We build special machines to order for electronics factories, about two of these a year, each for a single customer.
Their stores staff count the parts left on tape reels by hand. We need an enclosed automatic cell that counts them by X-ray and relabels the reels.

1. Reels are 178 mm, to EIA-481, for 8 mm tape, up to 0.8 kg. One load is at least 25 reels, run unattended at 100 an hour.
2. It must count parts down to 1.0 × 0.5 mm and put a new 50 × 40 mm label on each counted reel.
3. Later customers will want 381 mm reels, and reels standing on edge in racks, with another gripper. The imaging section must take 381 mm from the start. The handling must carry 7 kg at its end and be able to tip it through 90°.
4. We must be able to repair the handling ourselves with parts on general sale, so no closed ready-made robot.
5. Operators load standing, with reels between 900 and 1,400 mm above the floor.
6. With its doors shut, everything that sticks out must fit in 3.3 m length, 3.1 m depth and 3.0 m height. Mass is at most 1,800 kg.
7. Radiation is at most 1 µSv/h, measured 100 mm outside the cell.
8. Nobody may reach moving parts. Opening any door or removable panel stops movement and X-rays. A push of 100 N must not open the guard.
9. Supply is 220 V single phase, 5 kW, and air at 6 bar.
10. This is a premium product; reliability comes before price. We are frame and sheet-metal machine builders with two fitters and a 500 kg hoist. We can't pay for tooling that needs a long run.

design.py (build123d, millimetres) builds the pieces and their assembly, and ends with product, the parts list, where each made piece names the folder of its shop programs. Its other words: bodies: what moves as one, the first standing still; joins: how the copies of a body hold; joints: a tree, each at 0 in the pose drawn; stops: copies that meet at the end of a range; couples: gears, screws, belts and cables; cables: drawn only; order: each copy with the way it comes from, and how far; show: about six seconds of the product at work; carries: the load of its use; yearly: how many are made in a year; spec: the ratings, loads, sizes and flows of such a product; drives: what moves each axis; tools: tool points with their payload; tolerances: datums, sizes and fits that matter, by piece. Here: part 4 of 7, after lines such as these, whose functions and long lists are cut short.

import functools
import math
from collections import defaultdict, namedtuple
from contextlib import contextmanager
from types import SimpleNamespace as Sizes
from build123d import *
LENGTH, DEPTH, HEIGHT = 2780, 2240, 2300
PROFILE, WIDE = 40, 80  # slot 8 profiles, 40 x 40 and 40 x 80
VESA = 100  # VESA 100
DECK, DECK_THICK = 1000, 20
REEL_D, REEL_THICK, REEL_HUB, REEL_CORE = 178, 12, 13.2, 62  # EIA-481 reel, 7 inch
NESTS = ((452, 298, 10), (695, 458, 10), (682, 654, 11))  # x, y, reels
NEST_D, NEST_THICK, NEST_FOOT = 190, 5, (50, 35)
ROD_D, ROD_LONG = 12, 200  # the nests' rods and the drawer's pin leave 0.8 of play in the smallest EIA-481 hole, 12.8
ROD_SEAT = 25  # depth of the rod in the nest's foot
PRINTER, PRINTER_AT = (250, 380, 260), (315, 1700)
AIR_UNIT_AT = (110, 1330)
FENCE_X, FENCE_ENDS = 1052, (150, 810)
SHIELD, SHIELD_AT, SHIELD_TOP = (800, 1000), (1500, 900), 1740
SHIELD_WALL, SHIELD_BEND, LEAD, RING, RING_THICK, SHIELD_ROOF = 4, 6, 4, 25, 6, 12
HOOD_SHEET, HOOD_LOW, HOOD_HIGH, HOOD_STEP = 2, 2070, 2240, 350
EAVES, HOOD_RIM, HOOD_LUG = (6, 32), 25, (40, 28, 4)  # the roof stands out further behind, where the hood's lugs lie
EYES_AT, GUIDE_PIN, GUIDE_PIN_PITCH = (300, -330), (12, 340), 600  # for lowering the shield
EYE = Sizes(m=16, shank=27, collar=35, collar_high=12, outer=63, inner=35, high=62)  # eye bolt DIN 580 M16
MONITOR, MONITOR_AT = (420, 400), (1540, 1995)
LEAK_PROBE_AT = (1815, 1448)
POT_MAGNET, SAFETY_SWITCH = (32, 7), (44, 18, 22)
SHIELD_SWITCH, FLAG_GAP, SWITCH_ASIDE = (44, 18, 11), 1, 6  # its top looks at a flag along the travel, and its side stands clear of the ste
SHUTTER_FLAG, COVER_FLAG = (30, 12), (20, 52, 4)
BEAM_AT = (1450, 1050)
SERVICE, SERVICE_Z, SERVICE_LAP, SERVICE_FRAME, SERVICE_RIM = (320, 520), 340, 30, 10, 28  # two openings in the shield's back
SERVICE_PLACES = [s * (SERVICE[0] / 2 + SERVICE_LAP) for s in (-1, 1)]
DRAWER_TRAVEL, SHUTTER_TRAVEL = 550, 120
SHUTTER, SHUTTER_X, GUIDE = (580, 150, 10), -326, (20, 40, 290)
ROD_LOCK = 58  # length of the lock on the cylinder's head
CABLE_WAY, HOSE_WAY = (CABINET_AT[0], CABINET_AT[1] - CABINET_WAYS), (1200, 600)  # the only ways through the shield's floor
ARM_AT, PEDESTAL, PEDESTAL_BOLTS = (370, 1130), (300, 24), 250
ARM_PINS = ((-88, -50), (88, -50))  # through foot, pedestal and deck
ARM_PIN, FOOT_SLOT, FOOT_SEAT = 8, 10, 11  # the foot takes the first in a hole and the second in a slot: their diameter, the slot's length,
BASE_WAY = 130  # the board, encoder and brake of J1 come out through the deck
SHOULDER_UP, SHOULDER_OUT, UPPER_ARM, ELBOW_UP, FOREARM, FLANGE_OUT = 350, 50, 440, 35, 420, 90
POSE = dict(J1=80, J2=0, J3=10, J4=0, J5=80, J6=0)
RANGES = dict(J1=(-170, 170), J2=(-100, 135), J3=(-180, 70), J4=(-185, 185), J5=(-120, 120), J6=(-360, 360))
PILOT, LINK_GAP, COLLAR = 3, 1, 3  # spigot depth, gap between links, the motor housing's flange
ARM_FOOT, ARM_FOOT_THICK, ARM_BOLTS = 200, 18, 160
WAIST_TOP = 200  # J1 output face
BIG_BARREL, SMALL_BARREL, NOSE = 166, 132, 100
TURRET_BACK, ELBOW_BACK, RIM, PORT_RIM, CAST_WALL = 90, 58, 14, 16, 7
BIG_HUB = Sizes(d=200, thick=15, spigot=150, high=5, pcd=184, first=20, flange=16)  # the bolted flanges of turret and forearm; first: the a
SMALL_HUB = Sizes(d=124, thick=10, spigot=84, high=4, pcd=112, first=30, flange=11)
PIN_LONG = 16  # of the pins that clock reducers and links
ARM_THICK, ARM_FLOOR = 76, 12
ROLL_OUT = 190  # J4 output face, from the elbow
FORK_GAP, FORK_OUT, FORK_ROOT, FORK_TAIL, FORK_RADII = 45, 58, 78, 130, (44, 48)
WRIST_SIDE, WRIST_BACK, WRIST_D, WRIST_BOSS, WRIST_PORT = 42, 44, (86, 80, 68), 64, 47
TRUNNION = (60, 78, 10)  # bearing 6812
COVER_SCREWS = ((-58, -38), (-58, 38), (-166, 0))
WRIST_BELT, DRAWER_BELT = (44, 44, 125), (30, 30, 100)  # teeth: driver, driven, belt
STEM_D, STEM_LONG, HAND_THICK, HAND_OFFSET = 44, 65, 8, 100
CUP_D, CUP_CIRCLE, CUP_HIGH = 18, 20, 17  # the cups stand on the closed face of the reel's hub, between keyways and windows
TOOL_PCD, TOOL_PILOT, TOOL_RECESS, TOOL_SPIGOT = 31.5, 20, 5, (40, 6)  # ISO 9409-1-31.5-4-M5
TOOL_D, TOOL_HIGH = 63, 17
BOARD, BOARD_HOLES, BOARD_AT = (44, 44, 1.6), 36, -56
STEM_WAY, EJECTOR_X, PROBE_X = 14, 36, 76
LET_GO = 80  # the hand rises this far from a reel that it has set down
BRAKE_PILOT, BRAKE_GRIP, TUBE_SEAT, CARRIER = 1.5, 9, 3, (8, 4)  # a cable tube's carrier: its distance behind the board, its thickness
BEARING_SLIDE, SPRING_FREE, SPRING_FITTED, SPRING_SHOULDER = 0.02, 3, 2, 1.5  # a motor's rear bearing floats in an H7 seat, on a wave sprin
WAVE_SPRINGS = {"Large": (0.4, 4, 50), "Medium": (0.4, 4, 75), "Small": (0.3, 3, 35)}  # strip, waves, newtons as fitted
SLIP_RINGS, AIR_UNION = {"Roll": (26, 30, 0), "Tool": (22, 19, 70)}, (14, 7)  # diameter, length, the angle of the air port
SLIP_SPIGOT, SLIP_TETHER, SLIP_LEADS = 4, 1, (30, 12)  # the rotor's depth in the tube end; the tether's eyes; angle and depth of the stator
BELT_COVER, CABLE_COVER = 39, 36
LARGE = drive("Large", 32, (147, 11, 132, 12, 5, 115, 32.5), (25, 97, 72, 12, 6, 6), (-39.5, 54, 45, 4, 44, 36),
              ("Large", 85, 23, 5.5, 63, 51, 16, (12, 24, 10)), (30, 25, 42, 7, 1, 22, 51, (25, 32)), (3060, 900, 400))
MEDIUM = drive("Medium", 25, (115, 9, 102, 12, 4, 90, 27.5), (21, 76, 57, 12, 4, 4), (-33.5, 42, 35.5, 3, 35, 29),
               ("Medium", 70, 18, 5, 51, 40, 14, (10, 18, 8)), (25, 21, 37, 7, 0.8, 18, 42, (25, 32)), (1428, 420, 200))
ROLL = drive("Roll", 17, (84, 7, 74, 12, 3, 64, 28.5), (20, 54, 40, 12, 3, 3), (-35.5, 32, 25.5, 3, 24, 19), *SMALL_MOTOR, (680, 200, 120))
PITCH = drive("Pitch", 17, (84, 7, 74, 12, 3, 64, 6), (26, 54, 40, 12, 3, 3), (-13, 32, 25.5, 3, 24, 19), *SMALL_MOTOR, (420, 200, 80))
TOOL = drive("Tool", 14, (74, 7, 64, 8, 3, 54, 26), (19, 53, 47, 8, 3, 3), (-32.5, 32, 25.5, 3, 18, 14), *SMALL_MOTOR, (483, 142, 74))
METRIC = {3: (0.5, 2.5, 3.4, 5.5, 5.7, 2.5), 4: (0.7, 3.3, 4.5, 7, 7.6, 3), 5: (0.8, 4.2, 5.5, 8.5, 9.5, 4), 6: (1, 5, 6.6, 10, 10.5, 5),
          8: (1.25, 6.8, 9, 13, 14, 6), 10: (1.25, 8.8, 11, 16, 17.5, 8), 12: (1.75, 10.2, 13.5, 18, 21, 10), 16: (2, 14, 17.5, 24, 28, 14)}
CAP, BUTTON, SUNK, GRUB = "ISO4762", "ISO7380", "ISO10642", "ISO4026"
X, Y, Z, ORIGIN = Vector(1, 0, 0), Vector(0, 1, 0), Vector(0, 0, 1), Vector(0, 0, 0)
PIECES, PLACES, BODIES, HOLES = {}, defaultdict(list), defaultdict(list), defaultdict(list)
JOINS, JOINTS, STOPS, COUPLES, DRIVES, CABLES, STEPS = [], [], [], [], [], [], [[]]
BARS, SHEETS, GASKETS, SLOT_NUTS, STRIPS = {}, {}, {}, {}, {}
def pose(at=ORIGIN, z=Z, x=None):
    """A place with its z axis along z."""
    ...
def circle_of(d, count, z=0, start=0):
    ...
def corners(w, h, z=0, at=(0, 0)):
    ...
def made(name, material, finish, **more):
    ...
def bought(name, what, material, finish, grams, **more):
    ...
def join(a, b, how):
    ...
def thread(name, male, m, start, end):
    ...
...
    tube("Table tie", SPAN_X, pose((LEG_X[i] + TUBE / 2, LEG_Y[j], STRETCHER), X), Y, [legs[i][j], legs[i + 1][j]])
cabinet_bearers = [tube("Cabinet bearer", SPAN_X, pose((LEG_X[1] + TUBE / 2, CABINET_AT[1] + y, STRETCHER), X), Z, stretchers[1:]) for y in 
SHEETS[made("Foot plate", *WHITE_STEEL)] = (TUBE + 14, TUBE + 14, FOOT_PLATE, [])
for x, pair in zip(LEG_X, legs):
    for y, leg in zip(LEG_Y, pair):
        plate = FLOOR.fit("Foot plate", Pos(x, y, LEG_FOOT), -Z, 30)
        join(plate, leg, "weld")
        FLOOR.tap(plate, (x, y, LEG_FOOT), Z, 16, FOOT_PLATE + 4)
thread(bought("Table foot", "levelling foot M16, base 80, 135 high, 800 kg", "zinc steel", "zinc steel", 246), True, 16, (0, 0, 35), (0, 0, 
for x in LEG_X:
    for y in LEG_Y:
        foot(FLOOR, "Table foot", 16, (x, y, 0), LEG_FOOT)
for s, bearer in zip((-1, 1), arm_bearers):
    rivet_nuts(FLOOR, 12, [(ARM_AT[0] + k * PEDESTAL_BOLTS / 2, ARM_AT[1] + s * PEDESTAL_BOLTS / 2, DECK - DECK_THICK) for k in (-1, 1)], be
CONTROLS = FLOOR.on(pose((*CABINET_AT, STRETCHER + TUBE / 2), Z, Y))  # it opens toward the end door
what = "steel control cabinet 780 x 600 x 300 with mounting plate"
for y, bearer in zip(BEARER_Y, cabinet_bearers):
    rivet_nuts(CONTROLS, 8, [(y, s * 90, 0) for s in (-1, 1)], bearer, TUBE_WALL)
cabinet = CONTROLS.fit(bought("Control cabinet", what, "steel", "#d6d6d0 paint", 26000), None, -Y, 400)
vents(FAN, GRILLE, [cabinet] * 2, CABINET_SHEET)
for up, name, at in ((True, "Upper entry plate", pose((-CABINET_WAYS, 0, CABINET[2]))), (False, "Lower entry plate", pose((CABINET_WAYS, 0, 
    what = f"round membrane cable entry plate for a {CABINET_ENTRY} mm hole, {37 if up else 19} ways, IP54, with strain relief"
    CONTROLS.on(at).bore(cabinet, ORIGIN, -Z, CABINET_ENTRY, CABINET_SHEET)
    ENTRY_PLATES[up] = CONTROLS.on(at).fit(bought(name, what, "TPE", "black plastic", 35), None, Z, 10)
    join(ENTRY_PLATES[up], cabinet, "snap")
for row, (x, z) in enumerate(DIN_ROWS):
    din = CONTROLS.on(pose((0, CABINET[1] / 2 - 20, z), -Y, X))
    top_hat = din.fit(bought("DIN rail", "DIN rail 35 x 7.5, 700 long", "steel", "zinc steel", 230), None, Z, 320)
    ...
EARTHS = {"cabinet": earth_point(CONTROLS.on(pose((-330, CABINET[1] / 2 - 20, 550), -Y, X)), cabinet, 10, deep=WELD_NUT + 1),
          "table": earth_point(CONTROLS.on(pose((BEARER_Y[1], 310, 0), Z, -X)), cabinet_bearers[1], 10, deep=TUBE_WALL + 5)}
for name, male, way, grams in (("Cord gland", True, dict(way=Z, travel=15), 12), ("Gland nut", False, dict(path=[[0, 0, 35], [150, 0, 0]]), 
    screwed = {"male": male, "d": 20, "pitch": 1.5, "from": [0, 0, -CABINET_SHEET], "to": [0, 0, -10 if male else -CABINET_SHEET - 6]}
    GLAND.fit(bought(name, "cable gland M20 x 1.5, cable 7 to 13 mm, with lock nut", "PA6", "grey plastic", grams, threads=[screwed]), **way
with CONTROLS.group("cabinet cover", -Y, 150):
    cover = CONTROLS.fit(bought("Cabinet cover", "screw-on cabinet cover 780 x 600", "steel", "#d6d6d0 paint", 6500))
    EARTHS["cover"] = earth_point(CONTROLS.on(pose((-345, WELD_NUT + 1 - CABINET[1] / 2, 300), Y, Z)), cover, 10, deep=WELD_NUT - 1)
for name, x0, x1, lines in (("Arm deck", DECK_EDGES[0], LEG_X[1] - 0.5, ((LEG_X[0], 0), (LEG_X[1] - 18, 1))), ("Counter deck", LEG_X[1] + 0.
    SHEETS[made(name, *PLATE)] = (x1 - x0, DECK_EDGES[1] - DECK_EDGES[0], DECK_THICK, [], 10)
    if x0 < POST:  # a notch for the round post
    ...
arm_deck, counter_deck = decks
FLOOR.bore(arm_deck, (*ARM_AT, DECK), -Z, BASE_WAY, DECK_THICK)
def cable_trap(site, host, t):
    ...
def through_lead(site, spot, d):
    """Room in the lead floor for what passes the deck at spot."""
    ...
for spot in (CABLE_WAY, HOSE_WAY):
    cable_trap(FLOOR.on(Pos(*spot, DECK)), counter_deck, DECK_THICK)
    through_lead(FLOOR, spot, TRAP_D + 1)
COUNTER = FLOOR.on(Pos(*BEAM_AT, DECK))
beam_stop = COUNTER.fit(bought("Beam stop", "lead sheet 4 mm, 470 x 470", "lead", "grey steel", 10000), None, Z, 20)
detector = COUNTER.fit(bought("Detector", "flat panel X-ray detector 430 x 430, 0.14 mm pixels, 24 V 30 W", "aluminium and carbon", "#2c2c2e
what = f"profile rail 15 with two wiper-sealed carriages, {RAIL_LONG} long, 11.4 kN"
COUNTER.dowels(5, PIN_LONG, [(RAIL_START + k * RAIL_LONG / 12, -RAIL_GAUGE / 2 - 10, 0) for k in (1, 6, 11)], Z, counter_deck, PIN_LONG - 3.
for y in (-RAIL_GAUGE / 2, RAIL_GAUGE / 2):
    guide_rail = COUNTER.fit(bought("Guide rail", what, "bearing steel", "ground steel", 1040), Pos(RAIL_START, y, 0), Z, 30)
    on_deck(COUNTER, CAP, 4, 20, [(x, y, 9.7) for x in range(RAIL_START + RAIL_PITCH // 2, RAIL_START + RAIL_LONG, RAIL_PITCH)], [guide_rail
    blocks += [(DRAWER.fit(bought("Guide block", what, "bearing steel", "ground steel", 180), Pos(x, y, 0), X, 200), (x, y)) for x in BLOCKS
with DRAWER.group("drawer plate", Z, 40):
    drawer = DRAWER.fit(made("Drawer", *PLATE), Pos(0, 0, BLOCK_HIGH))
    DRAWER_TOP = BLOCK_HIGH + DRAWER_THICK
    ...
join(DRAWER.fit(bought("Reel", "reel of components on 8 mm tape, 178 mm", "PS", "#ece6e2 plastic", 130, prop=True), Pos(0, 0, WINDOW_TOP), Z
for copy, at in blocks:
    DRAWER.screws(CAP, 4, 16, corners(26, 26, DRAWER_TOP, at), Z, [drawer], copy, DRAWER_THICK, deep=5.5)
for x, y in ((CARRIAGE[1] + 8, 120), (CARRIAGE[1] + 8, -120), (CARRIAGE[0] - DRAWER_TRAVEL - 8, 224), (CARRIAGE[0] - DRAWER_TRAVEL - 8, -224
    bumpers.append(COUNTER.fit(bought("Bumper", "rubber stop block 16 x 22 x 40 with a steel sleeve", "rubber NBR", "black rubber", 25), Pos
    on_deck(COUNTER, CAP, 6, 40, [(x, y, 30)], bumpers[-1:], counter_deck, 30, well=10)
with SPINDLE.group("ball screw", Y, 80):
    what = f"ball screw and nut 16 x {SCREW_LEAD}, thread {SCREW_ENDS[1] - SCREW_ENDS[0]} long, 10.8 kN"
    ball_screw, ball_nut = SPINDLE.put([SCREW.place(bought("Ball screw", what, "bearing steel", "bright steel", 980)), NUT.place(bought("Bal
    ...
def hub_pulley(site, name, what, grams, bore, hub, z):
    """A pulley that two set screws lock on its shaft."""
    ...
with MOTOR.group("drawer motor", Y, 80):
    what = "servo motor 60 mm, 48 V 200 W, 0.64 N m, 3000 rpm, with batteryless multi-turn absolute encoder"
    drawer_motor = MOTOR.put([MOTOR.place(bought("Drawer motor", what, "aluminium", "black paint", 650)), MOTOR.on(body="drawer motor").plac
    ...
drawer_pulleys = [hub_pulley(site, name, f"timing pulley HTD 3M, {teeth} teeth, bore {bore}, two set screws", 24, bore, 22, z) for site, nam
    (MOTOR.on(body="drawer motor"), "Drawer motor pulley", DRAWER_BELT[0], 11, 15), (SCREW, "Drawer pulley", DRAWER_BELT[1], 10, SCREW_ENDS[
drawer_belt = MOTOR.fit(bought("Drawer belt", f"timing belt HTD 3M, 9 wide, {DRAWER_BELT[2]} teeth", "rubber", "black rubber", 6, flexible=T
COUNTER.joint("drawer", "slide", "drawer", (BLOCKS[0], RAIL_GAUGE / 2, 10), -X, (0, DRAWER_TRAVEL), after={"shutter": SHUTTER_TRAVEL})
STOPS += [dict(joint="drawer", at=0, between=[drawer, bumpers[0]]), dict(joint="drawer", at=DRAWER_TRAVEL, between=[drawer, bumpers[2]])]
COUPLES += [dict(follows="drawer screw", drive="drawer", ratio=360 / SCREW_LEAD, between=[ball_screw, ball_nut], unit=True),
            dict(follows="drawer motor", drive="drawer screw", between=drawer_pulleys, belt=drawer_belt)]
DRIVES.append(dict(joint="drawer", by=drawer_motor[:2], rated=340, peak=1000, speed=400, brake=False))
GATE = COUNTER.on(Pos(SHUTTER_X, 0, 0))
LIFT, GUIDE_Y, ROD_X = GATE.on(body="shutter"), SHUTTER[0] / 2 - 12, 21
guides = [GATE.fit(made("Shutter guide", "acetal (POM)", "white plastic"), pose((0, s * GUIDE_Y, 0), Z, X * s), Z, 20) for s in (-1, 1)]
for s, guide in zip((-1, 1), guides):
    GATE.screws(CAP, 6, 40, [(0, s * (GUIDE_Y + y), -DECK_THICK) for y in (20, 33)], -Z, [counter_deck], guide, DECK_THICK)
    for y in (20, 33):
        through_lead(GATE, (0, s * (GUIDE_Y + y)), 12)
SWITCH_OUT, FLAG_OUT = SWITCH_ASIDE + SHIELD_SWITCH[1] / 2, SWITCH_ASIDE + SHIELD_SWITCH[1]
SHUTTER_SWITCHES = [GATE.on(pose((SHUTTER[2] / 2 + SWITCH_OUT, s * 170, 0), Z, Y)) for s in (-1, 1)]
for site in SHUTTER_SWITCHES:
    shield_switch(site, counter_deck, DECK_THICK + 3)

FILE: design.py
with GATE.group("shutter", Z, GUIDE[2] + 10):
    SHEETS[made("Shutter", "mild steel S235", "zinc steel")] = (*SHUTTER, [])
    shutter = LIFT.fit("Shutter", pose((-SHUTTER[2] / 2, 0, SHUTTER[1] / 2), X, Y))
    join(LIFT.fit(bought("Shutter lead", "lead sheet 4 mm, 552 x 150", "lead", "grey steel", 3750), pose((-SHUTTER[2] / 2 - LEAD, 0, SHUTTER[1] / 2), X, Y), -X, 20), shutter, "glue")
    BARS[made("Shutter lug", *PLATE)] = (("flat", 50, 32), 40)
    LUG_TOP = GUIDE[2] + 10 - 33 - SHUTTER_TRAVEL
    lug = LIFT.fit("Shutter lug", pose((ROD_X, 0, LUG_TOP - 40), Z, Y), X, 20)
    LIFT.screws(CAP, 6, 40, [(ROD_X + 16, s * 17, LUG_TOP - 22) for s in (-1, 1)], X, [lug], shutter, 32, deep=SHUTTER[2] + 2)
    LIFT.tap(lug, (ROD_X, 0, LUG_TOP), -Z, 10, 25)
    thread("Shutter lug", False, 10, Z * 40, Z * 15)
    BARS[made("Shutter flag", "mild steel S235", "zinc steel")] = (("flat", *SHUTTER_FLAG), FLAG_OUT)
    for site in SHUTTER_SWITCHES:
        face = site.on(pose((0, SWITCH_OUT, SHIELD_SWITCH[2] + FLAG_GAP + SHUTTER_FLAG[1] / 2), -Y, X), "shutter")
        face.screws(SUNK, 4, 30, [(s * 8, 0, FLAG_OUT) for s in (-1, 1)], Z, [face.fit("Shutter flag", None, Z, 20)], shutter, FLAG_OUT, deep=SHUTTER[2] + 2)
with GATE.group("shutter cylinder", Z, 60):
    SHEETS[made("Shutter bridge", *PLATE)] = (60, 2 * (GUIDE_Y + GUIDE[1]), 10, [])
    bridge = GATE.fit("Shutter bridge", Pos(ROD_X, 0, GUIDE[2]))
    RAM = GATE.on(pose((ROD_X, 0, GUIDE[2] + 10), -Z, X))
    BARREL = RAM.on(Pos(0, 0, -ROD_LOCK))
    what = f"ISO air cylinder 32 x {SHUTTER_TRAVEL}, cushioned, with flow controls and a reed switch, 483 N at 6 bar, and a spring-applied rod lock that holds 600 N and opens at 3 bar"
    cylinder = GATE.put([BARREL.on(body=body).place(bought(name, what, *rest)) for name, body, *rest in (
        ("Shutter cylinder", "frame", "aluminium", "anodised aluminium", 1000), ("Shutter rod", "shutter", "chromed steel C45", "chrome", 270))], Z, 190)
    thread("Shutter rod", True, 10, Z * ROD_OUT, Z * (ROD_OUT + 22))
    RAM.bore(bridge, ORIGIN, Z, 30.5, 10)
    RAM.screws(CAP, 6, 20, corners(32.5, 32.5, 10), Z, [bridge], cylinder[0], 10, deep=16)
    PIECES["ISO4035 M10x1.25"] = {"bought": "ISO4035 M10x1.25"}
    LIFT.fit("ISO4035 M10x1.25", Pos(ROD_X, 0, LUG_TOP), -Z, 25)  # locks the rod once it is set so that the shutter just meets the deck
for s, guide in zip((-1, 1), guides):
    GATE.screws(CAP, 5, 25, [(0, s * (GUIDE_Y + y), GUIDE[2] + 10) for y in (20, 33)], Z, [bridge], guide, 10)
GATE.joint("shutter", "slide", "shutter", (ROD_X, 0, GUIDE[2]), Z, (0, SHUTTER_TRAVEL))
STOPS += [dict(joint="shutter", at=at, between=cylinder[::-1]) for at in (0, SHUTTER_TRAVEL)]
DRIVES.append(dict(joint="shutter", by=cylinder, rated=400, peak=415, speed=200, brake=True))

CASE = FLOOR.on(Pos(*SHIELD_AT, DECK))
ROOF = COUNTER.on(Pos(0, 0, SHIELD_TOP - DECK))
GUIDE_PINS = [Vector(s * GUIDE_PIN_PITCH / 2, (SHIELD[1] + RING) / 2 + 1) for s in (-1, 1)]
for spot in GUIDE_PINS:  # they take the ring before the lining comes down beside the shutter
    CASE.screws(CAP, 6, 30, [spot - Z * DECK_THICK], -Z, [counter_deck], CASE.fit(made("Guide pin", "stainless steel 420", "stainless steel"), Pos(spot), Z, 20), DECK_THICK)
    through_lead(CASE, spot, 12)
with CASE.group("shield", Z, 600):
    ring = CASE.fit(made("Shield ring", *WHITE_STEEL))
    for spot in GUIDE_PINS:
        CASE.bore(ring, spot, Z, GUIDE_PIN[0] + 0.6, RING_THICK)
    shells = [CASE.fit(made(name, *WHITE_STEEL), pose((s * SHIELD[0] / 2, 0, RING_THICK + SHELL_HIGH / 2), X * -s, Y * -s), Z, 50) for name, s in (("Front shell", -1), ("Back shell", 1))]
    roof = CASE.fit(made("Shield roof", *WHITE_STEEL), Pos(0, 0, SHIELD_TOP - DECK), Z, 50)
    for a, b in (shells, (ring, shells[0]), (ring, shells[1]), (roof, shells[0]), (roof, shells[1])):
        join(a, b, "weld")  # MAG, from outside
    BACK = CASE.on(pose((SHIELD[0] / 2, 0, SERVICE_Z), X, Y))
    COVER = [size + 2 * SERVICE_LAP for size in SERVICE]
    SHEETS[made("Service frame", *WHITE_STEEL)] = (2 * COVER[0], COVER[1] + 2 * SERVICE_RIM, SERVICE_FRAME, [(x, 0, *SERVICE) for x in SERVICE_PLACES], 5)
    service_frame = BACK.fit("Service frame", None, Z, 30)
    join(service_frame, shells[1], "weld")
    for end, shell, grams in zip(("Front", "Back"), shells, (56000, 43000)):
        lining = CASE.fit(bought(end + " lining", f"lead sheet 4 mm, 740 wide, dressed to the {end.lower()} shell", "lead", "grey steel", grams), None, -Z, 760)
        join(lining, shell, "glue")
    for s in (-1, 1):
        at = pose((0, s * (SHIELD[1] / 2 - SHIELD_WALL - LEAD), (SHIELD_TOP - DECK) / 2), Y * -s, X)
        join(CASE.fit(bought("Seam strip", "lead sheet 4 mm, 50 x 738", "lead", "grey steel", 1670), at, Y * -s, 20), lining, "glue")
    cable_trap(FLOOR.on(pose((*CABLE_WAY, SHIELD_TOP), -Z)), roof, SHIELD_ROOF)
    thread(bought("Lifting eye", "eye bolt DIN580 M16, 700 kg, steel C15E, zinc-plated", "forged steel C15E", "zinc steel", 273), True, EYE.m, Z * -EYE.shank, ORIGIN)
    for s in (-1, 1):
        spot = Vector(EYES_AT) * s + Z * (HOOD_FOOT - DECK)
        CASE.tap(roof, spot, -Z, EYE.m, SHIELD_ROOF + 4)
        CASE.fit("Lifting eye", pose(spot, Z, Vector(EYES_AT)), Z, EYE.shank + 10)
        CASE.fit(f"ISO4032 M{EYE.m}", pose(spot - Z * SHIELD_ROOF, -Z), -Z, EYE.shank)  # it takes the shank below the roof, and locks the ring in the sling's plane
    UNDERSIDE = ROOF.on(Rot(180, 0, 0))
    collimator = UNDERSIDE.fit(bought("Collimator", "lead collimator for a 30 degree cone", "lead", "grey steel", 2400), None, Z, 20)
    UNDERSIDE.screws(CAP, 5, 16, circle_of(108, 4, 8, 45), Z, [collimator], roof, 8, deep=SHIELD_ROOF + 2)
    camera = UNDERSIDE.fit(bought("Camera", "bar code camera with lamp, 24 V 5 W", "aluminium", "#2c2c2e paint", 190), Pos(-150, 0, 0), Z, 20)
    UNDERSIDE.screws(CAP, 4, 12, [(-150 + s * 28, 0, 4) for s in (-1, 1)], Z, [camera], roof, 4, deep=SHIELD_ROOF + 2)
for spot in corners(SHIELD[0] + RING, SHIELD[1] - 200, RING_THICK) + corners(SHIELD[0] - 300, SHIELD[1] + RING, RING_THICK):
    on_deck(CASE, CAP, 6, 20, [spot], [ring], counter_deck, RING_THICK)
ROOF.bore(roof, ORIGIN, Z, 40, SHIELD_ROOF)
SHEETS[made("Service cover", *WHITE_STEEL)] = (COVER[0] - 2, COVER[1], SHIELD_ROOF, [], 5)
SHEETS[made("Cover flag", "mild steel S235", "zinc steel")] = (*COVER_FLAG, [], 3)
SERVICE_SWITCHES = [[BACK.on(pose((x, s * (COVER[1] / 2 + SWITCH_OUT), SERVICE_FRAME), Z, X * s)) for s in (1, -1)] for x in SERVICE_PLACES]
for x, switches in zip(SERVICE_PLACES, SERVICE_SWITCHES):
    for site in switches:  # above and below, so that a cover that hangs askew is seen too
        shield_switch(site, service_frame, SERVICE_FRAME + 2)
    outside = BACK.on(Pos(x, 0, SERVICE_FRAME + SHIELD_ROOF))
    pegs = [Vector(s * 100, (COVER[1] - SERVICE_LAP) / 2, -SHIELD_ROOF) for s in (-1, 1)]
    outside.dowels(8, 45, pegs, Z, service_frame, SERVICE_FRAME - 1)  # the cover hangs on these while its screws are out
    with BACK.group(f"service cover {len(PLACES['Service cover']) + 1}", Z, 60):
        plate = outside.fit("Service cover", Pos(0, 0, -SHIELD_ROOF))
        for spot in pegs:
            outside.bore(plate, spot, Z, 8.5, SHIELD_ROOF)
        for s in (-1, 1):
            handle(outside.on(pose((s * 100, 60, 0), Z, Y)), plate, SHIELD_ROOF + 2)
        for site in switches:
            edge = site.on(Pos(0, -SWITCH_OUT, SHIELD_ROOF))
            flag = edge.fit("Cover flag", Pos(0, FLAG_OUT - COVER_FLAG[1] / 2), Z, 20)
            edge.screws(CAP, 4, 12, [(0, -y, COVER_FLAG[2]) for y in (8, 20)], Z, [flag], plate, COVER_FLAG[2], deep=SHIELD_ROOF + 2)
    outside.screws(CAP, 6, 20, [(s * (COVER[0] - SERVICE_LAP) / 2, k * (COVER[1] - SERVICE_LAP) / 2, 0) for s in (-1, 1) for k in (-1, 0, 1)], Z, [plate], service_frame, SHIELD_ROOF, deep=SERVICE_FRAME + 2)
EARTHS["shield"] = earth_point(BACK.on(Pos(COVER[0] - 40, (COVER[1] + SERVICE_RIM) / 2, SERVICE_FRAME)), service_frame, 10, deep=SERVICE_FRAME + 2)
source = ROOF.fit(bought("X ray source", "sealed X-ray tube in an oil tank, 80 kV 350 W", "steel, lead and oil", "#b8bcc0 paint", 34000), Pos(0, 0, SHIELD_ROOF), Z, 20)
ROOF.screws(CAP, 8, 20, corners(252, 172, SHIELD_ROOF + 10), Z, [source], roof, 10, deep=SHIELD_ROOF + 3)
CONTROLLER_AT = (-90, -480)
controller = ROOF.fit(bought("Source controller", "X-ray high-voltage controller 230 V 600 W, with a two-channel interlock input", "steel", "#b8bcc0 paint", 16000), Pos(*CONTROLLER_AT, SHIELD_ROOF), Z, 20)
ROOF.screws(CAP, 6, 20, corners(378, 180, SHIELD_ROOF + 8, CONTROLLER_AT), Z, [controller], roof, 8, deep=SHIELD_ROOF + 2)

COWL = FLOOR.on(Pos(SHIELD_AT[0], SHIELD_AT[1] - HOOD[1] / 2, 0))  # y = 0 is the hood's front

with COWL.group("hood", Z, 400):
    hood_front = COWL.fit(made("Hood front", *DARK_STEEL), pose((0, 0, (HOOD_FOOT + HOOD_HIGH) / 2), Y, X))
    hood_top = COWL.fit(made("Hood top", *DARK_STEEL), Pos(0, (HOOD[1] + HOOD_STEP - HOOD_SHEET) / 2, HOOD_LOW - HOOD_SHEET), Y, 50)
    SHEETS[made("Hood back", *DARK_STEEL)] = (HOOD[0], HOOD_LOW - HOOD_SHEET - HOOD_FOOT, HOOD_SHEET, [])
    hood_back = COWL.fit("Hood back", pose((0, HOOD[1], (HOOD_LOW - HOOD_SHEET + HOOD_FOOT) / 2), -Y, X), Y, 50)
    hood_sides = [COWL.fit(made(name, *DARK_STEEL), pose((x, 0, HOOD_FOOT), X, Y), X * x, 50) for name, x in (("Hood side", -HOOD[0] / 2 - HOOD_SHEET), ("Hood frame", HOOD[0] / 2))]
    for a, b in [(hood_front, hood_top), (hood_top, hood_back)] + [(side, wall) for side in hood_sides for wall in (hood_front, hood_top, hood_back)]:
        join(a, b, "weld")  # TIG
    SHEETS[made("Hood lug", "mild steel S235", DARK_STEEL[1])] = (*HOOD_LUG, [])
    hood_lugs = [(COWL.on(pose(((HOOD[0] + HOOD_LUG[1]) / 2 + HOOD_SHEET, HOOD[1] / 2 + s * 440, HOOD_FOOT), Z, Y)), hood_sides[1]) for s in (-1, 1)]
    hood_lugs += [(COWL.on(Pos(s * 340, HOOD[1] + HOOD_LUG[1] / 2, HOOD_FOOT)), hood_back) for s in (-1, 1)]
    for site, wall in hood_lugs:
        tab = site.fit("Hood lug", None, -Z, 20)
        site.bore(tab, ORIGIN, Z, 11, HOOD_LUG[2])  # wide, for the weldment's tolerance
        join(tab, wall, "weld")
    HOOD_EARTH = COWL.on(pose((HOOD[0] / 2 - 60, HOOD[1], HOOD_FOOT + 120), Y, X))
    rivet_nuts(HOOD_EARTH, 5, [ORIGIN], hood_back, HOOD_SHEET)
    EARTHS["hood"] = earth_point(HOOD_EARTH, None, 16, CAP)
    HOOD_FAN = COWL.on(pose((BEAM_AT[0] - SHIELD_AT[0], HOOD[1], (HOOD_LOW + HOOD_FOOT) / 2), Y, X))
    vents(HOOD_FAN, COWL.on(Pos(200, HOOD[1] / 2 + 50, HOOD_LOW)), (hood_back, hood_top), HOOD_SHEET)
    VIEW = COWL.on(pose((MONITOR_AT[0] - SHIELD_AT[0], 0, MONITOR_AT[1]), -Y, X))
    bush(VIEW.on(pose(Z * -HOOD_SHEET, -Z)), hood_front, 20, HOOD_SHEET)
    what = "monitor 19 inch, 24 V 25 W, VESA 100"
    monitor = VIEW.put([VIEW.place(bought("Monitor", what, "ABS", "#2c2c2e plastic", 3400)), VIEW.place(bought("Monitor glass", what, "glass", "#9db7dc plastic", 300))], Z, 20)[0]
    VIEW.screws(BUTTON, 4, 10, corners(VESA, VESA, -HOOD_SHEET), -Z, [hood_front], monitor, HOOD_SHEET)
    VIEW.bore(monitor, ORIGIN, Z, 24, 4)
    JUNCTION = COWL.on(pose((-HOOD[0] / 2 - HOOD_SHEET, 165, 2110), -X, Y))
    bush(JUNCTION.on(pose(Z * -HOOD_SHEET, -Z)), hood_sides[0], 20, HOOD_SHEET)
    box = JUNCTION.fit(bought("Junction box", "junction box 250 x 100 x 75 with fused terminals and cable glands", "ABS", "#b4b4b0 plastic", 450), None, Z, 20)
    JUNCTION.screws(BUTTON, 4, 10, [(s * 100, 0, -HOOD_SHEET) for s in (-1, 1)], -Z, hood_sides[:1], box, HOOD_SHEET)
    JUNCTION.bore(box, ORIGIN, Z, 24, 4)
for site, _ in hood_lugs:
    site.fit(bought("Large washer", "large or penny washer ISO7093 M6, 18 x 1.6, zinc steel", "steel", "zinc steel", 2.8), Pos(0, 0, HOOD_LUG[2]), Z, 10)
    site.screws(CAP, 6, 20, [Z * (HOOD_LUG[2] + 1.6)], Z, [], roof, HOOD_LUG[2] + 1.6, deep=SHIELD_ROOF + 2)
HATCH = COWL.on(pose((HOOD[0] / 2 + HOOD_SHEET, 0, HOOD_FOOT), X, Y))  # tube and controller come out here, toward the end door
spots = hood_outline(HOOD_RIM - 10)
spots += [(spots[0] + spots[1]) / 2, (spots[2] + spots[3]) / 2, (spots[5] + spots[0]) / 2]
rivet_nuts(HATCH, 4, spots, hood_sides[1], HOOD_SHEET)
HATCH.screws(CAP, 4, 16, [spot + Z * HOOD_SHEET for spot in spots], Z, [HATCH.fit(made("Hood cover", *DARK_STEEL), None, path=[[0, 0, 10], [60, 0, 0]])], None, HOOD_SHEET)
LEAK = FLOOR.on(pose((LEAK_PROBE_AT[0], SHIELD_AT[1] - SHIELD[1] / 2, LEAK_PROBE_AT[1]), -Y, X))
with LEAK.group("leak probe", Z, 30):
    leak_probe = LEAK.fit(bought("Leak probe", "radiation leak probe, 24 V", "ABS", "black plastic", 70))
    magnet = LEAK.fit(bought("Pot magnet", "neodymium pot magnet 32 x 7 with M5 stud", "neodymium magnet", "nickel", 42), None, -Z, 20)
    thread("Pot magnet", True, 5, Z * POT_MAGNET[1], Z * (POT_MAGNET[1] + 8))
    LEAK.tap(leak_probe, Z * POT_MAGNET[1], Z, 5, 10)
join(magnet, shells[1], "magnet")

# ================================================================ stations: layout
fence = profile(FLOOR, "Fence", WIDE, FENCE_ENDS[1] - FENCE_ENDS[0], pose((FENCE_X, FENCE_ENDS[0], DECK + PROFILE), Y, Z), Z, 100, ends=())
FLOOR.screws(CAP, 8, 30, [(FENCE_X, y, DECK - DECK_THICK) for y in (FENCE_ENDS[0] + 110, FENCE_ENDS[1] - 110)], -Z, [counter_deck], fence, DECK_THICK, slot=True)
NEST_TOP = DECK + NEST_FOOT[1] + NEST_THICK
for x, y, count in NESTS:
    nest = FLOOR.on(Pos(x, y, DECK))
    nest_foot = nest.fit(made("Nest foot", *PLATE), None, Z, 20)
    under = nest.fit(made("Nest plate", *PLATE), Pos(0, 0, NEST_FOOT[1]), Z, 20)
    nest.screws(SUNK, 4, 12, circle_of(34, 3, NEST_TOP - DECK), Z, [under], nest_foot, NEST_THICK)
    nest.bore(under, Z * (NEST_TOP - DECK), -Z, ROD_D + 1, NEST_THICK)
    rod = nest.fit(made("Nest rod", "stainless steel 420", "stainless steel"), Pos(0, 0, NEST_TOP - DECK), Z, 40)  # bright bar, heat-treated to a yield of 600 MPa
    nest.screws(SUNK, 8, 40, [(0, 0, -DECK_THICK)], -Z, [arm_deck], rod, NEST_FOOT[1] - ROD_SEAT + DECK_THICK)
    for k in range(count):
        top_reel = nest.fit("Reel", Pos(0, 0, NEST_TOP - DECK + k * REEL_THICK), Z, ROD_LONG + 10)
        join(top_reel, under, "rests")
        under = top_reel
PRINT = FLOOR.on(Pos(*PRINTER_AT, DECK))
what = "label printer with peeler and blow-on pad, 230 V 100 W"
printer = PRINT.put([PRINT.place(bought("Printer base", what, "steel", "#d8d8cc paint", 11000)), PRINT.place(bought("Printer lid", what, "steel", "#44484a paint", 3000))], Z, 30)[0]
PRINT.screws(CAP, 6, 30, corners(160, 200, -DECK_THICK), -Z, [arm_deck], printer, DECK_THICK)
AIR = FLOOR.on(Pos(*AIR_UNIT_AT, DECK))
air_unit = AIR.fit(bought("Air unit", "air filter regulator with monitored two-channel dump valve, pressure switch, three bistable 5/2 valves and a spring-return 3/2 valve, 24 V", "aluminium", "#b8bcc0 paint", 1450), None, Z, 30)
on_deck(AIR, CAP, 6, 20, [(0, s * 85, 4) for s in (-1, 1)], [air_unit], arm_deck, 4)


# ================================================================ arm: layout
def reducer(site, d, ratio, rated, fixed, moving, spinning, clocked=0):
    """A strain wave unit's four pieces: housing, output, input and lip seal. The output stands turned by clocked, with the link that it carries."""
    what = f"strain wave reducer, {'flat' if d is PITCH else 'high-torque hollow' if d in (LARGE, TOOL) else 'hollow'} unit size {d.gear} with crossed roller output bearing, {ratio}:1, {rated} N m"
    parts = (("housing", fixed, "alloy steel", "grey steel", d.grams[0]), ("output", moving, "bearing steel", "bright steel", d.grams[1]), ("input", spinning, "alloy steel", "bright steel", d.grams[2]), ("seal", moving, "rubber NBR", "black rubber", 3))
    return [site.on(body=body).place(bought(f"{d.name} reducer {part}", what, *rest), Rot(0, 0, clocked * (body == moving))) for part, body, *rest in parts]


MOTORS = {  # rating, rpm, the brake's N m, the board's peak amps, grams
    "Large": ("2.4 N m, 750 W", 5000, 4, 80, (460, 190, 620, 90, 110)),
    "Medium": ("1.25 N m, 400 W", 5000, 2, 35, (270, 110, 370, 55, 80)),
    "Small": ("0.42 N m, 130 W", 6000, 0.5, 15, (112, 50, 170, 22, 35)),
}
UNITS = {}


def ball_bearing(fixed, moving, name, sizes, at, way, travel):
    """Gives the outer ring and the inner."""
    what = "ball bearing {} x {} x {}, sealed".format(*sizes)
    grams = round(sizes[2] * (sizes[1] ** 2 - sizes[0] ** 2) / 460, 1)
    return fixed.put([site.place(bought(f"{name} {ring}", what, "bearing steel", "ground steel", grams), at) for site, ring in ((fixed, "outer"), (moving, "inner"))], way, travel)


def cable_tube(site, moving, d, joint, output):
    """The tube turns with the output. A collar centres it there, and behind the board it runs in a bearing and carries the output's encoder and, at J4 and J6, a slip ring.
    Gives that end, and the copies that the carrier's screws hold."""
    size, end, start = d.motor, Pos(0, 0, d.end), d.end + (SLIP_SPIGOT + 0.5 if d.name in SLIP_RINGS else 2)
    shared = LARGE.motor if d.tube_bearing == LARGE.tube_bearing else size
    BARS[made(d.name + " cable tube", "aluminium 6063-T6", "aluminium")] = (("pipe", d.tube, 1), round(d.out + 4 - start, 1))
    with site.group(joint + " cable tube", Z, d.out + 10 - d.end):
        tube = moving.fit(d.name + " cable tube", Pos(0, 0, start))
        neck = moving.fit(made(size + " tube collar", *PLATE), Pos(0, 0, d.out), Z, 20)
    with site.group(joint + " tube carrier", -Z, 30):
        journal = moving.fit(made(size + " tube end", *PLATE), end)
        ring = moving.fit(bought(shared + " output ring", f"magnetic ring for an absolute encoder, 17 bit, bore {d.tube_bearing[0]}", "steel", "black steel", 3), end, Z, 10)
        outer, inner = ball_bearing(site, moving, shared + " tube bearing", (*d.tube_bearing, CARRIER[1]), end, -Z, 10)
        carrier = site.fit(made(size + " tube carrier", *PLATE), end, -Z, 10)
    for a, b, how in ((tube, neck, "glue"), (neck, output, "glue"), (ring, journal, "glue"), (outer, carrier, "glue"), (inner, journal, "press")):
        join(a, b, how)
    return journal, [slip_ring(site, moving, d, journal), carrier] if d.name in SLIP_RINGS else [carrier]


def slip_ring(site, moving, d, journal):
    """Its rotor turns with the cable tube, so the lines in the tube neither twist nor rub. Gives its stator."""
    ways = "six ways of 2 A" if d is TOOL else "two ways of 10 A and five of 3 A for screened 100 Mbit Ethernet"
    what, (across, long, _) = f"capsule slip ring with leads, {ways}, and a rotary union for a 4 mm air hose, 6 bar", SLIP_RINGS[d.name]
    fixed, turning = site.put([on.place(bought(f"{d.name} slip ring {part}", what, "aluminium", "black paint", round(grams)), Pos(0, 0, d.end))
                               for on, part, grams in ((site, "stator", across**2 * long / 500), (moving, "rotor", long / 3))], -Z, 20)
    join(turning, journal, "glue")
    return fixed


def joint_drive(site, d, joint, link, other, ratio, torques, speed, clocked=0):
    """Builds a joint's drive on the bench and screws it into link. The output belongs to the body other; gives that copy."""
    UNITS[joint] = (site, d)
    spin, moving, (rating, rpm, hold, amps, grams), size = site.on(body=joint + " rotor"), site.on(body=other), MOTORS[d.motor], d.motor
    motor, top, back = f"frameless servo motor {d.stator} x {d.stack}, bore {d.rotor}, {rating}, wound for {rpm} rpm at 48 V", Pos(0, 0, d.stack_top), Pos(0, 0, d.back)
    with site.group(joint + " drive", Z, d.mouth + (55 if d.name in SLIP_RINGS else 15) - d.end):
        case, output, inlet, _ = site.put(reducer(site, d, ratio, torques[0], site.body, other, spin.body, clocked))
        shaft = spin.fit(made(size + " rotor shaft", "steel C45", "bright steel"), Pos(0, 0, (d.low - TOOL.low) * (d is ROLL)), -Z, 20)  # J4 and J6 have the same shaft
        spin.screws(CAP, d.in_m, 8, circle_of(d.in_pcd, 6, d.low - 4), -Z, [shaft], inlet, 4, deep=5)
        with site.group(joint + " rotor with hub", -Z, 80):
            hub = spin.fit(made(size + " rotor hub", *PLATE), top)
            magnets = spin.fit(bought(size + " rotor", motor, "steel ring with neodymium magnets", "nickel", grams[1]), top, Z, 30)
        rings = ball_bearing(site, spin, size + " bearing", (d.axle, d.bearing, d.bearing_wide), Pos(0, 0, d.floor - d.bearing_wide), -Z, 50)
        with site.group(joint + " motor housing", -Z, 5 - d.board):  # it slides over the bearing: the reducer alone locates the shaft
            housing = site.fit(made(d.name + " motor housing", *PLATE))
            what = "wave spring washer {} x {} x {}, {} waves, {} N at {} high, {} free".format(*spring_rims(d), *WAVE_SPRINGS[size], SPRING_FITTED, SPRING_FREE)
            site.fit(bought(size + " wave spring", what, "spring steel", "black steel", round(d.bearing * WAVE_SPRINGS[size][0] / 19, 1), flexible=True), Pos(0, 0, d.back + SPRING_SHOULDER), Z, 100)
            stack, coils = site.put([site.place(bought(size + " stator", motor, "laminated silicon steel", "steel", round(0.76 * grams[0])), top), site.place(bought(size + " windings", motor, "copper, potted", "copper", round(0.24 * grams[0])), top)], Z, 90)
            site.bore(housing, lead_way(d).position + Z * d.back, Z, lead_d(d), d.floor - d.back + 1)
        what = f"slim spring-applied brake {hold} N m, 24 V, hub bored with a flat"
        coil, _ = site.put([site.place(bought(size + " brake", what, "steel", "zinc steel", grams[2]), back), spin.place(bought(size + " brake disc", what, "steel hub with linings", "black steel", grams[3]), back)], -Z, 40)
        site.screws(CAP, 3, 16, circle_of(2 * d.bolt, 3, d.back - BRAKE_GRIP, 30), -Z, [coil], housing, BRAKE_GRIP, deep=d.floor - d.back + 1, well=d.brake - BRAKE_GRIP)
        ring = spin.fit(bought(size + " encoder ring", f"magnetic ring on a set screw hub for an absolute encoder, 18 bit, {d.axle + 14} across", "steel", "black steel", d.axle), back, -Z, 20)
        tip = Vector(0, d.tail / 2 - d.flat, d.back - d.brake - 2.75)
        spin.set_screw(ring, 3, 5, tip, Y, d.axle / 2 + 7 - tip.Y)
        outlet = "a six-way tool I/O socket (24 V 0.5 A from the bus cable's own rail, 0 V, two outputs, two inputs)" if d is TOOL else "fused loop-through"
        what = f"ring servo drive 48 V {amps} A peak, EtherCAT P, with two encoder readers, safe position, brake output and {outlet}"
        board = site.fit(bought(board_name(d), what, "FR4", "green plastic", grams[4]), back, -Z, 20)
        journal, held = cable_tube(site, moving, d, joint, output)
        heads = d.end - SLIP_TETHER * (d.name in SLIP_RINGS)
        site.screws(CAP, 3, 25, circle_of(2 * d.bolt, 3, heads), -Z, [*held, board], coil, d.back - d.brake - heads)
        moving.set_screw(journal, 3, 5, Vector(0, d.tube / 2, d.end + CARRIER[1] + 3), Y, (d.tube_bearing[0] + 7 - d.tube) / 2)
    pin = circle_of(d.pcd, 1, -COLLAR, 180 / d.count)
    site.dowels(d.m, PIN_LONG, pin, Z, link, 7, case, COLLAR + d.flange)
    site.bore(housing, pin[0] + Z * COLLAR, -Z, d.m + 0.2, COLLAR)
    site.screws(CAP, d.m, {5: 25, 4: 20, 3: 16}[d.m], circle_of(d.pcd, d.count, d.flange), Z, [case, housing], link, d.flange + COLLAR, deep=0 if d is TOOL else d.land + 2 * METRIC[d.m][0], recess=d.mouth)
    for a, b, how in ((magnets, hub, "glue"), (hub, shaft, "glue"), (stack, housing, "glue"), (rings[1], shaft, "press")):
        join(a, b, how)
    site.joint(spin.body, "hinge", spin.body, Z * d.floor)
    COUPLES.append(dict(follows=spin.body, drive=joint, ratio=ratio * (1 if joint == "J2" else -1), between=[inlet, output], unit=True))
    DRIVES.append(dict(joint=joint, by=[stack, magnets], rated=torques[0], peak=torques[1], speed=speed, brake=True))
    return output


def pin_spot(d):
    """On a reducer's output, midway between two screws."""
    return circle_of(d.out_pcd, 1, d.out, 180 / d.out_count)[0]


def link_pin(site, d, link, thick, sunk=PIN_LONG / 2):
    """The pin that clocks a link is pressed into it on the bench, so that no press bears on the reducer's rollers."""
    site.bore(link, pin_spot(d), Z, d.pin, thick + 1.5, kind="ream")
    site.dowels(d.pin, PIN_LONG, [pin_spot(d)], -Z, link, sunk)


def output_screws(site, d, hub, output, grip, length, well=0):
    """The pilot centres the link, its pin slides into the output, and the screws, class 12.9, carry the torque by the friction of bare, dry faces."""
    site.bore(output, pin_spot(d), -Z, d.pin, PIN_LONG / 2 + 1, kind="ream")
    site.screws(CAP, d.out_m, length, circle_of(d.out_pcd, d.out_count, d.out + grip), Z, [hub], output, grip, well=well, recess=ARM_THICK)


def flange_screws(site, sizes, m, length, count, hub, link):
    """They draw a link's flange on to its hub from behind; z = 0 is the hub's back."""
    well = m + 0.5
    site.dowels(m, PIN_LONG, circle_of(sizes.pcd, 1, sizes.thick, 180), Z, hub, 9, link, 8)
    for spot in circle_of(sizes.pcd, count, well, sizes.first):
        site.screws(CAP, m, length, [spot], -Z, [hub], link, sizes.thick - well, deep=sizes.flange + 3, well=well, then=Vector(spot.X, spot.Y) * 2)


def close(site, name, d, link):
    """A cap on the face of link that site's z looks out of."""
    cover = site.fit(made(name, *PRINTED), None, Z, 30)
    site.screws(CAP, 4, 12, circle_of(d - PORT_RIM - 2, 4, 5, 45), Z, [cover], link, 5, well=CAP_HIGH - 5)


def turn(site, joint, at, axis, body):
    """The joint, and the next link's frame as it stands."""
    site.joint(joint, "hinge", body, at, axis, [limit - POSE[joint] for limit in RANGES[joint]])
    return site.on(Pos(at) * Rot(*(axis * POSE[joint])), body)


SHEETS[made("Pedestal", *WHITE_STEEL)] = (PEDESTAL[0], PEDESTAL[0], PEDESTAL[1], [], 15)
pedestal = FLOOR.fit("Pedestal", Pos(*ARM_AT, DECK), Z, 30)
BASE = FLOOR.on(Pos(*ARM_AT, DECK + PEDESTAL[1]))
BASE.screws(CAP, 12, 70, corners(PEDESTAL_BOLTS, PEDESTAL_BOLTS), Z, [pedestal, arm_deck], None, PEDESTAL[1] + DECK_THICK)
for spot in ARM_PINS:  # reamed on into the deck once the pedestal is screwed down
    BASE.bore(pedestal, (*spot, -PEDESTAL[1]), Z, ARM_PIN, PEDESTAL[1], kind="ream")
BASE.dowels(ARM_PIN, 45, [(*spot, -PEDESTAL[1]) for spot in ARM_PINS], Z, arm_deck, 12)
BASE.bore(pedestal, ORIGIN, -Z, BASE_WAY, PEDESTAL[1])
EARTHS["arm"] = earth_point(BASE.on(pose(X * -PEDESTAL_BOLTS / 2, Z, -X)), pedestal, 10)

STEPS.append([])  # the arm is built on a bench
base = BASE.fit(made("Arm base", *CASTING))
BASE.bore(base, ARM_PINS[0], Z, ARM_PIN, FOOT_SEAT, kind="ream")
output = joint_drive(BASE.on(J1_SEAT), LARGE, "J1", base, "turret", 120, (178, 459), 250, clocked=POSE["J1"])
TURRET = turn(BASE, "J1", Z * WAIST_TOP, Z, "turret").on(Pos(0, 0, -WAIST_TOP))
J1_OUT = BASE.on(J1_SEAT * Rot(0, 0, POSE["J1"]), "turret")
with J1_OUT.group("turret hub", Z, 20):
    hub = J1_OUT.fit(made("Turret hub", *PLATE), Pos(0, 0, LARGE.out - PILOT))
    link_pin(J1_OUT, LARGE, hub, ARM_FLOOR - PILOT)
output_screws(J1_OUT, LARGE, hub, output, ARM_FLOOR - PILOT, 20)
turret = TURRET.fit(made("Turret", *CASTING), None, Z, 40)
flange_screws(J1_OUT.on(Pos(0, 0, LARGE.out - PILOT)), BIG_HUB, 6, 20, 12, hub, turret)
STOP_SCREW = Vector(BIG_HUB.pcd / 2, 0, LARGE.out - PILOT)
J1_OUT.screws(CAP, 8, 20, [STOP_SCREW], -Z, [], hub, 0, deep=BIG_HUB.thick + 3)
J1_OUT.bore(turret, STOP_SCREW + Z * BIG_HUB.thick, Z, METRIC[8][2], 7)

output = joint_drive(TURRET.on(J2_SEAT), LARGE, "J2", turret, "upper arm", 120, (178, 459), 220)
close(TURRET.on(pose(SHOULDER + Y * TURRET_BACK, Y)), "Large cap", BIG_BARREL, turret)
UPPER = turn(TURRET, "J2", SHOULDER, Y, "upper arm")
J2_OUT, J3_OUT = UPPER.on(Pos(-SHOULDER) * J2_SEAT), UPPER.on(Pos(0, 0, UPPER_ARM) * J3_SEAT)
with UPPER.group("upper arm", -Y, 30):
    upper_arm = UPPER.fit(made("Upper arm", *CASTING))
    link_pin(J2_OUT, LARGE, upper_arm, ARM_FLOOR - PILOT)
    link_pin(J3_OUT, MEDIUM, upper_arm, ARM_FLOOR - PILOT)
output_screws(J2_OUT, LARGE, upper_arm, output, ARM_FLOOR - PILOT, 20)

ELBOW = turn(UPPER, "J3", Z * UPPER_ARM, Y, "elbow")
with ELBOW.group("elbow", Y, 30):
    elbow = ELBOW.fit(made("Elbow", *CASTING))
    output = joint_drive(ELBOW.on(J3_SEAT), MEDIUM, "J3", elbow, "upper arm", 100, (67, 157), 280)
output_screws(J3_OUT, MEDIUM, upper_arm, output, ARM_FLOOR - PILOT, 16)
close(UPPER.on(pose(Y * ARM_OUT, -Y)), "Large cap", BIG_BARREL, upper_arm)
close(UPPER.on(pose((0, ARM_OUT, UPPER_ARM), -Y)), "Small cap", SMALL_BARREL, upper_arm)

output = joint_drive(ELBOW.on(J4_SEAT), ROLL, "J4", elbow, "forearm", 80, (22, 43), 400)
close(ELBOW.on(pose(Y * ELBOW_BACK, Y)), "Small cap", SMALL_BARREL, elbow)
FORE = turn(ELBOW, "J4", Vector(ROLL_OUT, 0, ELBOW_UP), X, "forearm").on(Pos(FOREARM - ROLL_OUT, 0, 0))
J4_OUT = FORE.on(Pos(-FOREARM, 0, -ELBOW_UP) * J4_SEAT)
with J4_OUT.group("forearm hub", Z, 20):
    hub = J4_OUT.fit(made("Forearm hub", *PLATE), Pos(0, 0, ROLL.out - PILOT))
    link_pin(J4_OUT, ROLL, hub, 7)
output_screws(J4_OUT, ROLL, hub, output, 7, 12)
forearm = FORE.fit(made("Forearm", *CASTING), None, X, 40)
flange_screws(J4_OUT.on(Pos(0, 0, ROLL.out - PILOT) * Rot(0, 0, 90)), SMALL_HUB, 4, 16, 6, hub, forearm)

WRIST = turn(FORE, "J5", ORIGIN, Y, "wrist")
with FORE.group("wrist", -Y, 2, then=X * 150):  # it enters the fork off centre, so that its pin passes the cheek
    wrist = WRIST.fit(made("Wrist", *CASTING))
    link_pin(WRIST.on(J5_SEAT), PITCH, wrist, 6, sunk=9)
J5_UNIT = FORE.on(J5_SEAT)
case, output, inlet, _ = J5_UNIT.put(reducer(J5_UNIT, PITCH, 80, 22, "forearm", "wrist", "J5 input"), -Z, 40)
J5_UNIT.dowels(3, PIN_LONG, circle_of(PITCH.pcd, 1, PITCH.flange, 180 / PITCH.count), -Z, forearm, PIN_LONG - PITCH.flange, case, PITCH.flange)
J5_UNIT.screws(CAP, 3, 16, circle_of(PITCH.pcd, PITCH.count), -Z, [case], forearm, PITCH.flange, deep=FORK_OUT - FORK_GAP + 1)
output_screws(WRIST.on(J5_SEAT), PITCH, wrist, output, 6, 12)

PIVOT = WRIST.on(pose(Y * -WRIST_SIDE, -Y))
trunnion = PIVOT.fit(made("Trunnion", *PLATE), None, Z, 30)
PIVOT.screws(CAP, 3, 25, circle_of(53.5, 4, FORK_OUT - WRIST_SIDE, 45), Z, [trunnion], wrist, FORK_OUT - WRIST_SIDE)
what, at = "ball bearing 6812, 60 x 78 x 10, sealed", Pos(0, 0, FORK_OUT - WRIST_SIDE - TRUNNION[2])
rings = PIVOT.put([PIVOT.on(body="forearm").place(bought("Trunnion bearing outer", what, "bearing steel", "ground steel", 60), at), PIVOT.place(bought("Trunnion bearing inner", what, "bearing steel", "ground steel", 45), at)], Z, 30)
join(rings[0], forearm, "glue")
join(rings[1], trunnion, "glue")
PITCH_MOTOR = FORE.on(pose((PITCH_MOTOR_X, FORK_OUT, 0), Y, X))
with PITCH_MOTOR.group("J5 motor", Z, 110):
    what = "servo motor 40 mm, 48 V 100 W, 0.32 N m, 6000 rpm, with 24 V brake, batteryless multi-turn safety encoder and drive"
    pitch_motor = PITCH_MOTOR.put([PITCH_MOTOR.on(body=body).place(bought(name, what, "aluminium and steel", finish, grams)) for name, body, finish, grams in (
        ("Pitch motor", "forearm", "black paint", 290), ("Pitch motor shaft", "J5 motor", "bright steel", 90), ("Pitch brake", "forearm", "zinc steel", 190), ("Pitch encoder", "forearm", "#8c1e1e plastic", 60))])
    motor_plate = PITCH_MOTOR.fit(made("Pitch motor plate", *PLATE), None, Z, 40)
    PITCH_MOTOR.screws(CAP, 4, 12, circle_of(46, 2, 4, 45), Z, [motor_plate], pitch_motor[0], 4)
PITCH_MOTOR.screws(CAP, 4, 12, corners(*PITCH_PLATE_SCREWS, 4), Z, [], forearm, 4, deep=12)
BELT_Z = J5_SEAT.position.Y - PITCH.low - PULLEY_HUB - FORK_OUT
small_pulley = hub_pulley(PITCH_MOTOR.on(body="J5 motor"), "Pitch motor pulley", f"timing pulley HTD 3M, {WRIST_BELT[0]} teeth, bore 8, two set screws", 42, 8, 18, BELT_Z)
J5_INPUT = PITCH_MOTOR.on(Pos(-PITCH_MOTOR_X, 0, BELT_Z), "J5 input")
large_pulley = J5_INPUT.fit(bought("Pitch pulley", f"timing pulley HTD 3M, {WRIST_BELT[1]} teeth, flange mounted, bore 19", "aluminium 6061", "aluminium", 30), None, Z, 20)
J5_INPUT.screws(CAP, 3, 8, circle_of(PITCH.in_pcd, 6, PULLEY_HUB + 4), Z, [large_pulley], inlet, 4, deep=5)
pitch_belt = PITCH_MOTOR.fit(bought("Pitch belt", f"timing belt HTD 3M, 9 wide, {WRIST_BELT[2]} teeth", "rubber", "black rubber", 8, flexible=True), Pos(0, 0, BELT_Z + BELT_MIDDLE), in_place="wound")
FORE.joint("J5 input", "hinge", "J5 input", J5_SEAT.position, Y)
PITCH_MOTOR.joint("J5 motor", "hinge", "J5 motor")
COUPLES += [dict(follows="J5 input", drive="J5", ratio=-80, between=[inlet, output], unit=True), dict(follows="J5 motor", drive="J5 input", between=[small_pulley, large_pulley], belt=pitch_belt)]
DRIVES.append(dict(joint="J5", by=pitch_motor[:2], rated=17, peak=43, speed=400, brake=True))
for name, s, high in (("Belt cover", 1, BELT_COVER), ("Cable cover", -1, CABLE_COVER)):
    cheek = FORE.on(pose(Y * s * FORK_OUT, Y * s, X))
    cheek.screws(CAP, 4, 12, [(*spot, 5) for spot in COVER_SCREWS], Z, [cheek.fit(made(name, *PRINTED), None, Z, 50)], forearm, 5, well=high - 5)

output = joint_drive(WRIST.on(J6_SEAT), TOOL, "J6", wrist, "hand", 50, (7, 23), 600)
TAIL = WRIST.on(pose(X * -WRIST_BACK, -X))
TAIL.screws(CAP, 3, 12, circle_of(74, 4, 4, 45), Z, [TAIL.fit(made("Wrist cap", *PRINTED), None, Z, 30)], wrist, 4, well=WRIST_CAP - 4)
J6_OUT = turn(WRIST, "J6", X * FLANGE_OUT, X, "hand").on(Pos(-FLANGE_OUT, 0, 0) * J6_SEAT)
J6_HOLES = J6_OUT.on(Rot(0, 0, 22.5))
HAND = J6_OUT.on(Pos(0, 0, TOOL.out - PILOT + TOOL_HIGH))  # z along the tool from the flange's face, x toward the cups
DOWEL = Vector(0, TOOL_PCD / 2, 0)
with J6_OUT.group("tool flange", Z, 20):
    flange = J6_OUT.fit(made("Tool flange", *PLATE), Pos(0, 0, TOOL.out - PILOT))
    link_pin(J6_HOLES, TOOL, flange, 8)
    HAND.dowels(5, PIN_LONG, [DOWEL], Z, flange, PIN_LONG / 2)
output_screws(J6_HOLES, TOOL, flange, output, 4.5, 12, 3.5)

STEM_PINS = {5: Z * STEM_LONG + DOWEL, 4: Z * STEM_LONG - DOWEL}  # a round pin and a diamond pin locate the plate
with HAND.group("hand stem", Z, 20):
    stem = HAND.fit(made("Hand stem", *PLATE))
    for size, spot in STEM_PINS.items():
        HAND.dowels(size, PIN_LONG, [spot], Z, stem, 9)
HAND.bore(stem, DOWEL, Z, 5.1, PIN_LONG / 2 + 2)
HAND.bore(stem, (STEM_D / 2, 0, STEM_WAY), -X, 12, STEM_D)
PALM = HAND.on(Pos(0, 0, STEM_LONG) * Rot(180, 0, 0))  # z up from the plate's top
CUPS = [spot + X * HAND_OFFSET for spot in circle_of(2 * CUP_CIRCLE, 3)]
EJECTOR = PALM.on(pose((EJECTOR_X, 0, 0), Z, Y))
with HAND.group("hand plate", Z, 60):
    palm = PALM.fit(made("Hand plate", *PLATE), Pos(0, 0, -HAND_THICK))
    thread(bought("Suction cup", "bellows suction cup 18 mm, antistatic, M5 male, 9 N", "nitrile rubber on brass", "black rubber", 5), True, 5, ORIGIN, (0, 0, -3.8))
    thread(bought("Air tee", "push-in tee 4 mm, M5 male", "PBT and brass", "#2a6ac0 plastic", 5), True, 5, ORIGIN, (0, 0, -3.8))
    for spot, angle in zip(CUPS, (90, 30, -30)):
        PALM.tap(palm, spot, -Z, 5, HAND_THICK + 2)
        PALM.fit("Suction cup", pose(spot - Z * HAND_THICK, -Z), -Z, 20)
        PALM.fit("Air tee", Pos(spot) * Rot(0, 0, angle), Z, 20)
    ejector = EJECTOR.fit(bought("Ejector", "vacuum ejector with suction valve, blow-off valve, check valve and vacuum switch, 24 V 2 W", "PBT", "#b8bcc0 plastic", 75), None, Z, 20)
    EJECTOR.screws(CAP, 3, 12, [(s * 23, 0, 4) for s in (-1, 1)], Z, [ejector], palm, 4, deep=HAND_THICK + 1)
    thread(bought("Probe", "sprung plunger switch M8, 24 V", "stainless steel", "stainless steel", 25), True, 8, ORIGIN, (0, 0, -HAND_THICK - 3))
    PALM.tap(palm, (PROBE_X, 0, 0), -Z, 8, HAND_THICK + 3)
    PALM.fit("Probe", Pos(PROBE_X, 0, 0), Z, 40)
    posts = corners(BOARD_HOLES, BOARD_HOLES, at=(BOARD_AT, 0))
    PALM.put([PALM.place(bought("Spacer", "spacer sleeve 6 x 3.2 x 5", "PA6", "white plastic", 0.1), Pos(spot)) for spot in posts], Z, 10)
    PALM.fit(made("Hand board", "FR4", "green plastic"), Pos(BOARD_AT, 0, 5), Z, 20)
    PALM.screws(CAP, 3, 12, [spot + Z * (5 + BOARD[2]) for spot in posts], Z, [], palm, 5 + BOARD[2], deep=HAND_THICK + 1)
for size, spot in STEM_PINS.items():
    HAND.bore(palm, spot, Z, size, HAND_THICK, kind="ream")
HAND.screws(CAP, 5, 80, circle_of(TOOL_PCD, 4, STEM_LONG + HAND_THICK, 45), Z, [palm, stem], flange, STEM_LONG + HAND_THICK, deep=TOOL_HIGH - 1)
STEPS[0].append({"group": "arm", "steps": STEPS.pop()})
BASE.put(["@arm"], Z, 400)
for spot in corners(ARM_BOLTS, ARM_BOLTS, ARM_FOOT_THICK - 2):
    BASE.screws(CAP, 12, 35, [spot], Z, [base], pedestal, ARM_FOOT_THICK - 2, deep=PEDESTAL[1] + 4, well=2)
GRIP = Vector(HAND_OFFSET, 0, STEM_LONG + HAND_THICK + CUP_HIGH)
HAND.on(body="reel").fit("Reel", Pos(GRIP), Z, 30)  # the cups' vacuum holds it, and the blow-off frees it
HAND.joint("reel", "slide", "reel", GRIP, Z, (0, LET_GO), loose=True, holds_by="load")


# ================================================================ guard: layout
FRONT, LEFT = FLOOR, FLOOR.on(pose((0, DEPTH, 0), Z, -Y))  # each wall: x along it, y inward
RIGHT, REAR = FLOOR.on(pose((LENGTH, 0, 0), Z, Y)), FLOOR.on(pose((LENGTH, DEPTH, 0), Z, -X))
MID, OUT = PROFILE / 2, -Y
LOOKS = {"clear": ("PC", "clear"), "steel": ("stainless steel 304", "brushed stainless steel"), "light": ("aluminium 5052-H32", "#c9c9c5 paint")}
TAKEN = defaultdict(list)  # stretches of the outer slots that fittings cover


def upright(wall, name, kind, x, z0, z1, way=None, travel=0, ends=(0, 1)):
    return profile(wall, name, kind, z1 - z0, Pos(x + kind / 2, MID, z0), way, travel, ends)


def rail(wall, name, kind, x0, x1, z, way=None, travel=0, ends=(0, 1)):
    return profile(wall, name, kind, x1 - x0, pose((x0, MID, z), X, Z), way, travel, ends)
